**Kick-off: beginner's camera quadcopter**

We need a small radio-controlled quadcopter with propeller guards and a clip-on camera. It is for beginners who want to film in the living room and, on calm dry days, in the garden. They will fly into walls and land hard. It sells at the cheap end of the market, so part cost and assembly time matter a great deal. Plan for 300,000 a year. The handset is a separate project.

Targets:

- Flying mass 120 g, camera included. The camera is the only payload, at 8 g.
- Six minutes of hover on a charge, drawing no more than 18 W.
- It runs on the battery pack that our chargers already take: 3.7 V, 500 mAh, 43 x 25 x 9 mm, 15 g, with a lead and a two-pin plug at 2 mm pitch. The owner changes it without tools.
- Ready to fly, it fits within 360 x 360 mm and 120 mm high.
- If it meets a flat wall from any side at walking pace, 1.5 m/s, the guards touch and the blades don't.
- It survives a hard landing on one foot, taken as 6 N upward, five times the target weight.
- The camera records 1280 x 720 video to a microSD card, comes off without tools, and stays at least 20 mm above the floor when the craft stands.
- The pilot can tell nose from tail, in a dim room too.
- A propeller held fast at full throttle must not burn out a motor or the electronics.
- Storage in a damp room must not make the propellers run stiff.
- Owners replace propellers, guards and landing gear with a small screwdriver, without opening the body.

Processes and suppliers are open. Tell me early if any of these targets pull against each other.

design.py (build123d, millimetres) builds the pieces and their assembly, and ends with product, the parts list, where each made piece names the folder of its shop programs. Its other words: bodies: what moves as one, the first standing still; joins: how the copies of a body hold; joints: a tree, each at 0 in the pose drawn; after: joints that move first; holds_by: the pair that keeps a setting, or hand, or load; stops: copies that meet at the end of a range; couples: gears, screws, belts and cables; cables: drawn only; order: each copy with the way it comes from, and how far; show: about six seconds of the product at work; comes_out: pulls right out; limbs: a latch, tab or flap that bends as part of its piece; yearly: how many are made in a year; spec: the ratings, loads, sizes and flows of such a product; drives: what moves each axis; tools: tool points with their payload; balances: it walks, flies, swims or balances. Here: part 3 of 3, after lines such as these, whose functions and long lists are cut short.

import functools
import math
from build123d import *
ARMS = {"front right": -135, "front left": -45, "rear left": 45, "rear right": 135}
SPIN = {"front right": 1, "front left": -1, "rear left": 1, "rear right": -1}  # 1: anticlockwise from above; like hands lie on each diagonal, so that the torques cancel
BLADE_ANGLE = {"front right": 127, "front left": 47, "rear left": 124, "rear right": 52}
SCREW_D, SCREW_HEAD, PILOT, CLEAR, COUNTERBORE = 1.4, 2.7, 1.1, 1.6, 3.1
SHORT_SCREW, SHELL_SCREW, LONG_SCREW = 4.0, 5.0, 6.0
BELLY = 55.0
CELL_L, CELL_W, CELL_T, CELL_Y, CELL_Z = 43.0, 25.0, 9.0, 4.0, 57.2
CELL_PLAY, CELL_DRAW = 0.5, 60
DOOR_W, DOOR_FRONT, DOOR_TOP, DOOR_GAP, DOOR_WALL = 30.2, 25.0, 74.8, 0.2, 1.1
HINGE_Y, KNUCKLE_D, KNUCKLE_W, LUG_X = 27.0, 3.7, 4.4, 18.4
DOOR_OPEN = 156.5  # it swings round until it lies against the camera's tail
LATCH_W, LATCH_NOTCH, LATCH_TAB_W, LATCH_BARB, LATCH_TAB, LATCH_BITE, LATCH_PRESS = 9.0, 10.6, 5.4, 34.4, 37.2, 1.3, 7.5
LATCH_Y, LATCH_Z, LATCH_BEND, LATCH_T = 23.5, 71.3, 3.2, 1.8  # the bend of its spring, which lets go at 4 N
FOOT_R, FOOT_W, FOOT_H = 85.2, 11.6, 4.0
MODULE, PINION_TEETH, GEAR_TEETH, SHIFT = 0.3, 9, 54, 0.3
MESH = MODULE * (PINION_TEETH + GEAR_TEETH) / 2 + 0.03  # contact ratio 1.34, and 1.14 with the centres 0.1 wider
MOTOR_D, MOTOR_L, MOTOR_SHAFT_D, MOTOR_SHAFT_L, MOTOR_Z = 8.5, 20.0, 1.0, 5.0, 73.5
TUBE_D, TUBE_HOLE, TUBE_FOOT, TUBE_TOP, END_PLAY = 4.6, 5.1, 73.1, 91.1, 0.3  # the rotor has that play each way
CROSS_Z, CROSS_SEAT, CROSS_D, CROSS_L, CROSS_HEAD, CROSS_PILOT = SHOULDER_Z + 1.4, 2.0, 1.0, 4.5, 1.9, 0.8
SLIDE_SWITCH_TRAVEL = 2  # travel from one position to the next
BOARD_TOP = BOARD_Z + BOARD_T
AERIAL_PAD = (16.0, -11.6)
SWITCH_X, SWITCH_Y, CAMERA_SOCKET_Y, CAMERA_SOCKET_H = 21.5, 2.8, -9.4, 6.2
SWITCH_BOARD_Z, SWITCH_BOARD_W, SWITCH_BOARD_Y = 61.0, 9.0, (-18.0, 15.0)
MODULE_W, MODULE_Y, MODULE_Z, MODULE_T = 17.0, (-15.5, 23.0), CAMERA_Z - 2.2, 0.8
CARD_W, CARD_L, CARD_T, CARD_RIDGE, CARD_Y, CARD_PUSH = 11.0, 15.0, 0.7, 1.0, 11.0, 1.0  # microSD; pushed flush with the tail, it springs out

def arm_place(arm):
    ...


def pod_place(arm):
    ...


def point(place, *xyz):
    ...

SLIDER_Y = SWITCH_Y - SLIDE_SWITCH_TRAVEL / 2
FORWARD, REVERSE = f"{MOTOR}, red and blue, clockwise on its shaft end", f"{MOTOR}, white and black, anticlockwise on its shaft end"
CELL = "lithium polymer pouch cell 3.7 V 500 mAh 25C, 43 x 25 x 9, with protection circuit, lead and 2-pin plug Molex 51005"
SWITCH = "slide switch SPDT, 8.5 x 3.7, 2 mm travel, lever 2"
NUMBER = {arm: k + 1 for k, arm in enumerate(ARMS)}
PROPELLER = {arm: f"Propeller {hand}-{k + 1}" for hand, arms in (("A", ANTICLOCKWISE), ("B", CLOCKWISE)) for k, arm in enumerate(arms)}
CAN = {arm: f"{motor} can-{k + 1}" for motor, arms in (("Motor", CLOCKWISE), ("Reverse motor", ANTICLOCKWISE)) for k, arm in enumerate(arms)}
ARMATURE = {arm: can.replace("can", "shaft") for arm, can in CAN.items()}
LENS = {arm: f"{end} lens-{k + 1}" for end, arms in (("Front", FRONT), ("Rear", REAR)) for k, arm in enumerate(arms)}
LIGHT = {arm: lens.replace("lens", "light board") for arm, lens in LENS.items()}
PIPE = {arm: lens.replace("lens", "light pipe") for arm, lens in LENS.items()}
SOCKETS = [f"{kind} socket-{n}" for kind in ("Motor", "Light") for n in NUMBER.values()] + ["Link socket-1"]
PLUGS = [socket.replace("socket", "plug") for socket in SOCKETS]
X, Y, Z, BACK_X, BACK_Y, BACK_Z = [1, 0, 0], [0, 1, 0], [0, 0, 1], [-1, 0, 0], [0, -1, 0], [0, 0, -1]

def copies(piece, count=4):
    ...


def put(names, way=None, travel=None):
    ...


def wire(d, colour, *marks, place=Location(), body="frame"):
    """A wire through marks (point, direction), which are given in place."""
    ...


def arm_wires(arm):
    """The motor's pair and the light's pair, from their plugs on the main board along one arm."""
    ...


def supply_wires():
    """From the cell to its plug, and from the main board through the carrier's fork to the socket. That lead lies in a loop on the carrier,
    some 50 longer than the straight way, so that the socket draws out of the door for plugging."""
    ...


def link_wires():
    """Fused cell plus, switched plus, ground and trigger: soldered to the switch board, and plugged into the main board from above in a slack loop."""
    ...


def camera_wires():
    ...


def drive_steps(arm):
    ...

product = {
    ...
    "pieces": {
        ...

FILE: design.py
        **{f"{name} shaft": {"bought": motor, "material": "stainless steel", "finish": "steel", "grams": 0.15} for name, motor in (("Motor", FORWARD), ("Reverse motor", REVERSE))},
        "Bush": {"bought": "flanged sintered bush 2 x 3 x 2.5, flange 4 x 0.5, oil-soaked", "material": "sintered bronze SINT-A50, oil-soaked", "finish": "brass", "grams": 0.08},
        "Motor socket": {"bought": "2-pin board socket, 2.0 mm pitch, JST B2B-PH-K", "material": "PA6", "finish": "white plastic", "grams": 0.12},
        "Motor plug": {"bought": "2-pin plug, 2.0 mm pitch, JST PHR-2", "material": "PA6", "finish": "white plastic", "grams": 0.07},
        "Light socket": {"bought": "2-pin board socket, 1.25 mm pitch, Molex 53047", "material": "PA6", "finish": "#e8e0b8 plastic", "grams": 0.05},
        "Light plug": {"bought": "2-pin plug, 1.25 mm pitch, Molex 51021", "material": "PA6", "finish": "white plastic", "grams": 0.03},
        "Link socket": {"bought": "4-pin board socket, 1.25 mm pitch, Molex 53047", "material": "PA6", "finish": "#e8e0b8 plastic", "grams": 0.09},
        "Link plug": {"bought": "4-pin plug, 1.25 mm pitch, Molex 51021", "material": "PA6", "finish": "white plastic", "grams": 0.07},
        "Cell": {"bought": CELL, "material": "cell in aluminium foil", "finish": "aluminium", "grams": 15},
        "Cell plug": {"bought": CELL, "material": "PA6", "finish": "white plastic", "grams": 0.12},
        "Supply socket": {"bought": "2-pin socket, 2.0 mm pitch, Molex 51006", "material": "PA6", "finish": "white plastic", "grams": 0.2},
        "Switch body": {"bought": SWITCH, "material": "zinc steel", "finish": "zinc steel", "grams": 0.24},
        "Switch lever": {"bought": SWITCH, "material": "pom", "finish": "black plastic", "grams": 0.04},
        "Camera socket": {"bought": "3-pin board socket, 1.25 mm pitch, Molex 53047 pattern, raised to 6.2", "material": "PA6", "finish": "#e8e0b8 plastic", "grams": 0.12},
        "Camera plug": {"bought": "3-pin plug, 1.25 mm pitch, Molex 51021", "material": "PA6", "finish": "white plastic", "grams": 0.06},
        "Camera module": {"bought": "2 MP camera and recorder module, 1280 x 720 at 30 frames a second, 3.7 V 0.6 W, with lens and push-push microSD holder", "material": "FR4", "finish": "black plastic", "grams": 2.6},
        "Memory card": {"bought": "microSD card 4 GB", "material": "epoxy", "finish": "black plastic", "grams": 0.25},
        **{f"{name} screw": {"bought": f"TAPPING {SCREW_D}x{SHELL_SCREW:g}"} for name in ("Shell", "Leg", "Case", "Nose")},
        **{f"{name} screw": {"bought": f"TAPPING {SCREW_D}x{SHORT_SCREW:g}"} for name in ("Holder", "Board", "Switch", "Carrier")},
        **{f"{name} screw": {"bought": f"TAPPING {SCREW_D}x{LONG_SCREW:g}"} for name in ("Guard", "Hinge")},
        "Propeller screw": {"bought": f"TAPPING {CROSS_D:g}x{CROSS_L:g}"},
    },
    "bodies": {
        "frame": ["Lower shell-1"],
        **{f"{arm} rotor": [PROPELLER[arm], f"Rotor shaft-{n}", f"Main gear-{n}", f"Propeller screw-{n}"] for arm, n in NUMBER.items()},
        **{f"{arm} motor": [ARMATURE[arm], f"Pinion-{n}"] for arm, n in NUMBER.items()},
        "door": ["Battery door-1"],
        "cell": ["Cell-1", "Cell plug-1"],
        "switch": ["Switch lever-1", "Switch slider-1"],
        "card": ["Memory card-1"],
    },
    "joins": [
        *[[f"Bush-{2 * n - k}", f"Motor holder-{n}", "press"] for n in NUMBER.values() for k in (0, 1)],
        *[[*pair, "press"] for arm, n in NUMBER.items() for pair in (
            (CAN[arm], f"Motor holder-{n}"), (ARMATURE[arm], f"Pinion-{n}"), (f"Rotor shaft-{n}", f"Main gear-{n}"), (f"Motor holder-{n}", f"Gear cover-{n}"), (f"Motor cover-{n}", "Upper shell-1"),
        )],
        *[[socket, "Main board-1", "solder"] for socket in SOCKETS],
        *[[plug, socket, "press"] for plug, socket in zip(PLUGS, SOCKETS)],
        *[[LIGHT[arm], LENS[arm], "glue"] for arm in ARMS],
        *[[PIPE[arm], "Upper shell-1", "press"] for arm in ARMS],
        ["Switch body-1", "Switch board-1", "solder"],
        ["Camera socket-1", "Switch board-1", "solder"],
        ["Switch lever-1", "Switch slider-1", "press"],
        ["Camera plug-1", "Camera socket-1", "press"],
        ["Supply socket-1", "Board carrier-1", "press"],  # by hand, into its channel
        ["Camera top-1", "Lower shell-1", "snap"],  # it slides off its rails to the front when the tongue is pressed
    ],
    "joints": [
        *[{"name": f"{arm} rotor", "type": "hinge", "on": "frame", "moves": f"{arm} rotor", "at": point(pod_place(arm), 0, 0, TUBE_TOP), "axis": [0, 0, SPIN[arm]]} for arm in ARMS],
        *[{"name": f"{arm} motor", "type": "hinge", "on": "frame", "moves": f"{arm} motor", "at": point(pod_place(arm), -MESH, 0, MOTOR_Z), "axis": [0, 0, SPIN[arm]]} for arm in ARMS],
        {"name": "door", "type": "hinge", "on": "frame", "moves": "door", "at": [0, HINGE_Y, BELLY], "axis": BACK_X, "range": [0, DOOR_OPEN], "after": {"door latch": LATCH_PRESS}, "holds_by": ["Battery door-1", "Lower shell-1"]},
        # The shut door keeps the cell in. Its plug is parted by hand outside the door before it slides out
        {"name": "cell", "type": "slide", "on": "frame", "moves": "cell", "at": [0, CELL_Y, CELL_Z], "axis": Y, "range": [0, CELL_DRAW], "comes_out": True, "after": {"door": DOOR_OPEN}},
        {"name": "switch", "type": "slide", "on": "frame", "moves": "switch", "at": [SWITCH_X, SLIDER_Y, SWITCH_BOARD_Z - 3], "axis": Y, "range": [0, SLIDE_SWITCH_TRAVEL], "holds_by": ["Switch lever-1", "Switch body-1"]},
        {"name": "card", "type": "slide", "on": "frame", "moves": "card", "at": [0, CARD_Y, MODULE_Z + MODULE_T], "axis": Y, "range": [-CARD_PUSH, CARD_L], "comes_out": True, "holds_by": ["Memory card-1", "Camera module-1"]},
    ],

    "limbs": [
        {"name": "door latch", "of": "Battery door-1", "box": [[-LATCH_W / 2 - 0.4, LATCH_Y - LATCH_BEND - 1, LATCH_Z], [LATCH_W / 2 + 0.4, LATCH_TAB + 1, DOOR_TOP + 2]],
         "at": [0, LATCH_Y - LATCH_BEND + LATCH_T / 2, LATCH_Z], "axis": BACK_X, "range": [0, LATCH_PRESS]},
    ],
    "stops": [{"joint": "door", "at": end, "between": ["Battery door-1", other]} for end, other in ((0, "Lower shell-1"), (DOOR_OPEN, "Camera top-1"))],
    "couples": [{"follows": f"{arm} motor", "drive": f"{arm} rotor", "ratio": -GEAR_TEETH / PINION_TEETH, "between": [f"Pinion-{n}", f"Main gear-{n}"]} for arm, n in NUMBER.items()],
    # A rotor hovers at 4950 rpm and 3.7 mN m (1.1 A). Through the gears the motor gives 4.1 mN m an ampere, and 4.6 mN m at 1.3 A, well inside its 2.2 A.
    # 3.7 V gives 6200 rpm and 5.8 mN m, which lifts 1.5 times the weight, and a full cell 6500 rpm.
    "drives": [{"joint": f"{arm} rotor", "by": [CAN[arm], ARMATURE[arm]], "rated": 0.0046, "peak": 0.006, "speed": 39000} for arm in ARMS],
    "balances": True,
    # Rails: VBAT, the cell's 3.7 V, 4.7 A in hover and 7 A at full throttle, through the 2 mm plug that cells of this class are sold with; the board is laid out for 9.5 A.
    #   VSW, 3.7 V, 0.3 A, from VBAT through the 0.5 A resettable fuse F1 and the slide switch, for the lights, the camera and the regulator. +3V0, 50 mA, from the regulator U4.
    # Motors, 1.6 A each at full throttle: low-side transistors Q2 to Q5, rated for 3 V at the gate, with a diode across each motor; a pair with a 2 A plug along each arm. Their gates are pulled
    #   low when the switch is off. A blocked motor would draw 6 A: the controller reads the shunts R11 and R12, and cuts a pair that for 0.2 s draws
    #   half as much again as its throttle and the cell's voltage call for, which is 4.8 A at full throttle.
    # Lights, 20 mA an arm, shared with the one on each light board's back that shines up the pipe: transistor Q1; a pair with a plug along each arm. Camera, 160 mA and a trigger line: link wires and their plug, switch board, three-wire lead.
    # The inertial sensor U2 and the radio U3, with its wire aerial, are on the main board. There are no brakes or encoders; zero throttle or loss of signal stops the motors.
    "cables": [
        *[lead for arm in ARMS for lead in arm_wires(arm)],
        *supply_wires(),
        *link_wires(),
        *camera_wires(),
        wire(0.6, "black", ((*AERIAL_PAD, BOARD_TOP), Z), ((17, -17, 82), (0.2, -1, 0)), ((21, -36, 82), (0.4, -1, 0))),  # quarter-wave aerial, free at its end
    ],
    "order": [
        put("Lower shell-1"),
        {"group": "switch unit", "steps": [put("Switch board-1"), put(["Switch body-1", "Switch lever-1"], BACK_Z, 5), put("Camera socket-1", BACK_Z, 5), put("Switch slider-1", BACK_Z, 5)]},
        put("@switch unit", Z, 30),
        put(copies("Switch screw", 2), Z, 25),
        put("Board carrier-1", Z, 20),
        put(copies("Carrier screw", 2), Z, 20),
        {"group": "flight board", "steps": [put("Main board-1"), put(SOCKETS, Z, 5)]},
        put("Supply socket-1", Y, 30),
        put("@flight board", Z, 10),
        put(copies("Board screw"), Z, 10),
        put(list(LENS.values()), Z, 20),
        put(list(LIGHT.values()), Z, 15),
        *[step for arm in ARMS for step in drive_steps(arm)],
        put(copies("Holder screw", 8), Z, 10),
        put(PLUGS, Z, 10),
        {"group": "top", "steps": [put("Upper shell-1"), put(copies("Motor cover"), BACK_Z, 22), put(list(PIPE.values()), BACK_Z, 22)]},
        put("@top", Z, 35),
        put(copies("Shell screw", 16), BACK_Z, 30),
        put(list(PROPELLER.values()), Z, 15),
        *[put(f"Propeller screw-{n}", point(Rot(Z=BLADE_ANGLE[arm]), *X), 6) for arm, n in NUMBER.items()],
        put(["Cell-1", "Cell plug-1"], Y, CELL_DRAW),
        {"put": ["Battery door-1"], "path": [[0, 0, -LATCH_BITE - 0.3], [0, 25, 0]]},
        put("Hinge screw-1", BACK_X, 10),
        put("Hinge screw-2", X, 10),
        *[{"put": [f"Guard-{n}"], "path": [[0, 0, 4], point(arm_place(arm), 30, 0, 0)]} for arm, n in NUMBER.items()],
        put(copies("Guard screw"), Z, 8),
        put(copies("Leg"), BACK_Z, 10),
        put(copies("Leg screw"), BACK_Z, 15),
        {"group": "camera", "steps": [
            put("Camera bottom-1"), put("Camera module-1", Z, 15), put("Camera top-1", Z, 15), put(copies("Case screw", 2), Z, 22),
            put("Lens ring-1", BACK_Y, 10), put("Camera nose-1", BACK_Y, 10), put(copies("Nose screw", 2), BACK_Y, 10), put("Memory card-1", Y, 18),
        ]},
        put("@camera", BACK_Y, 60),
        put("Camera plug-1", BACK_Z, 8),
    ],
    "show": [
        {"light": True, "seconds": 0.5},
        {"move": {f"{arm} rotor": 360 for arm in ARMS}, "seconds": 1.5},
        {"move": {f"{arm} rotor": 2880 for arm in ARMS}, "seconds": 4, "steady": True},
    ],
    "tools": [{"on": "Lower shell-1", "at": [0, 0, BELLY], "payload_kg": 0.008}],
    "spec": {
        "size": [319, 319, 108], "grams": 120, "volts": 3.7, "watts": 18, "run_hours": 0.1,
        "loads": [{"on": "Leg-1", "newtons": 6, "way": Z, "at": point(arm_place("front right"), FOOT_R, 0, 0)}],  # a hard landing on one foot, five times the weight
    },
}
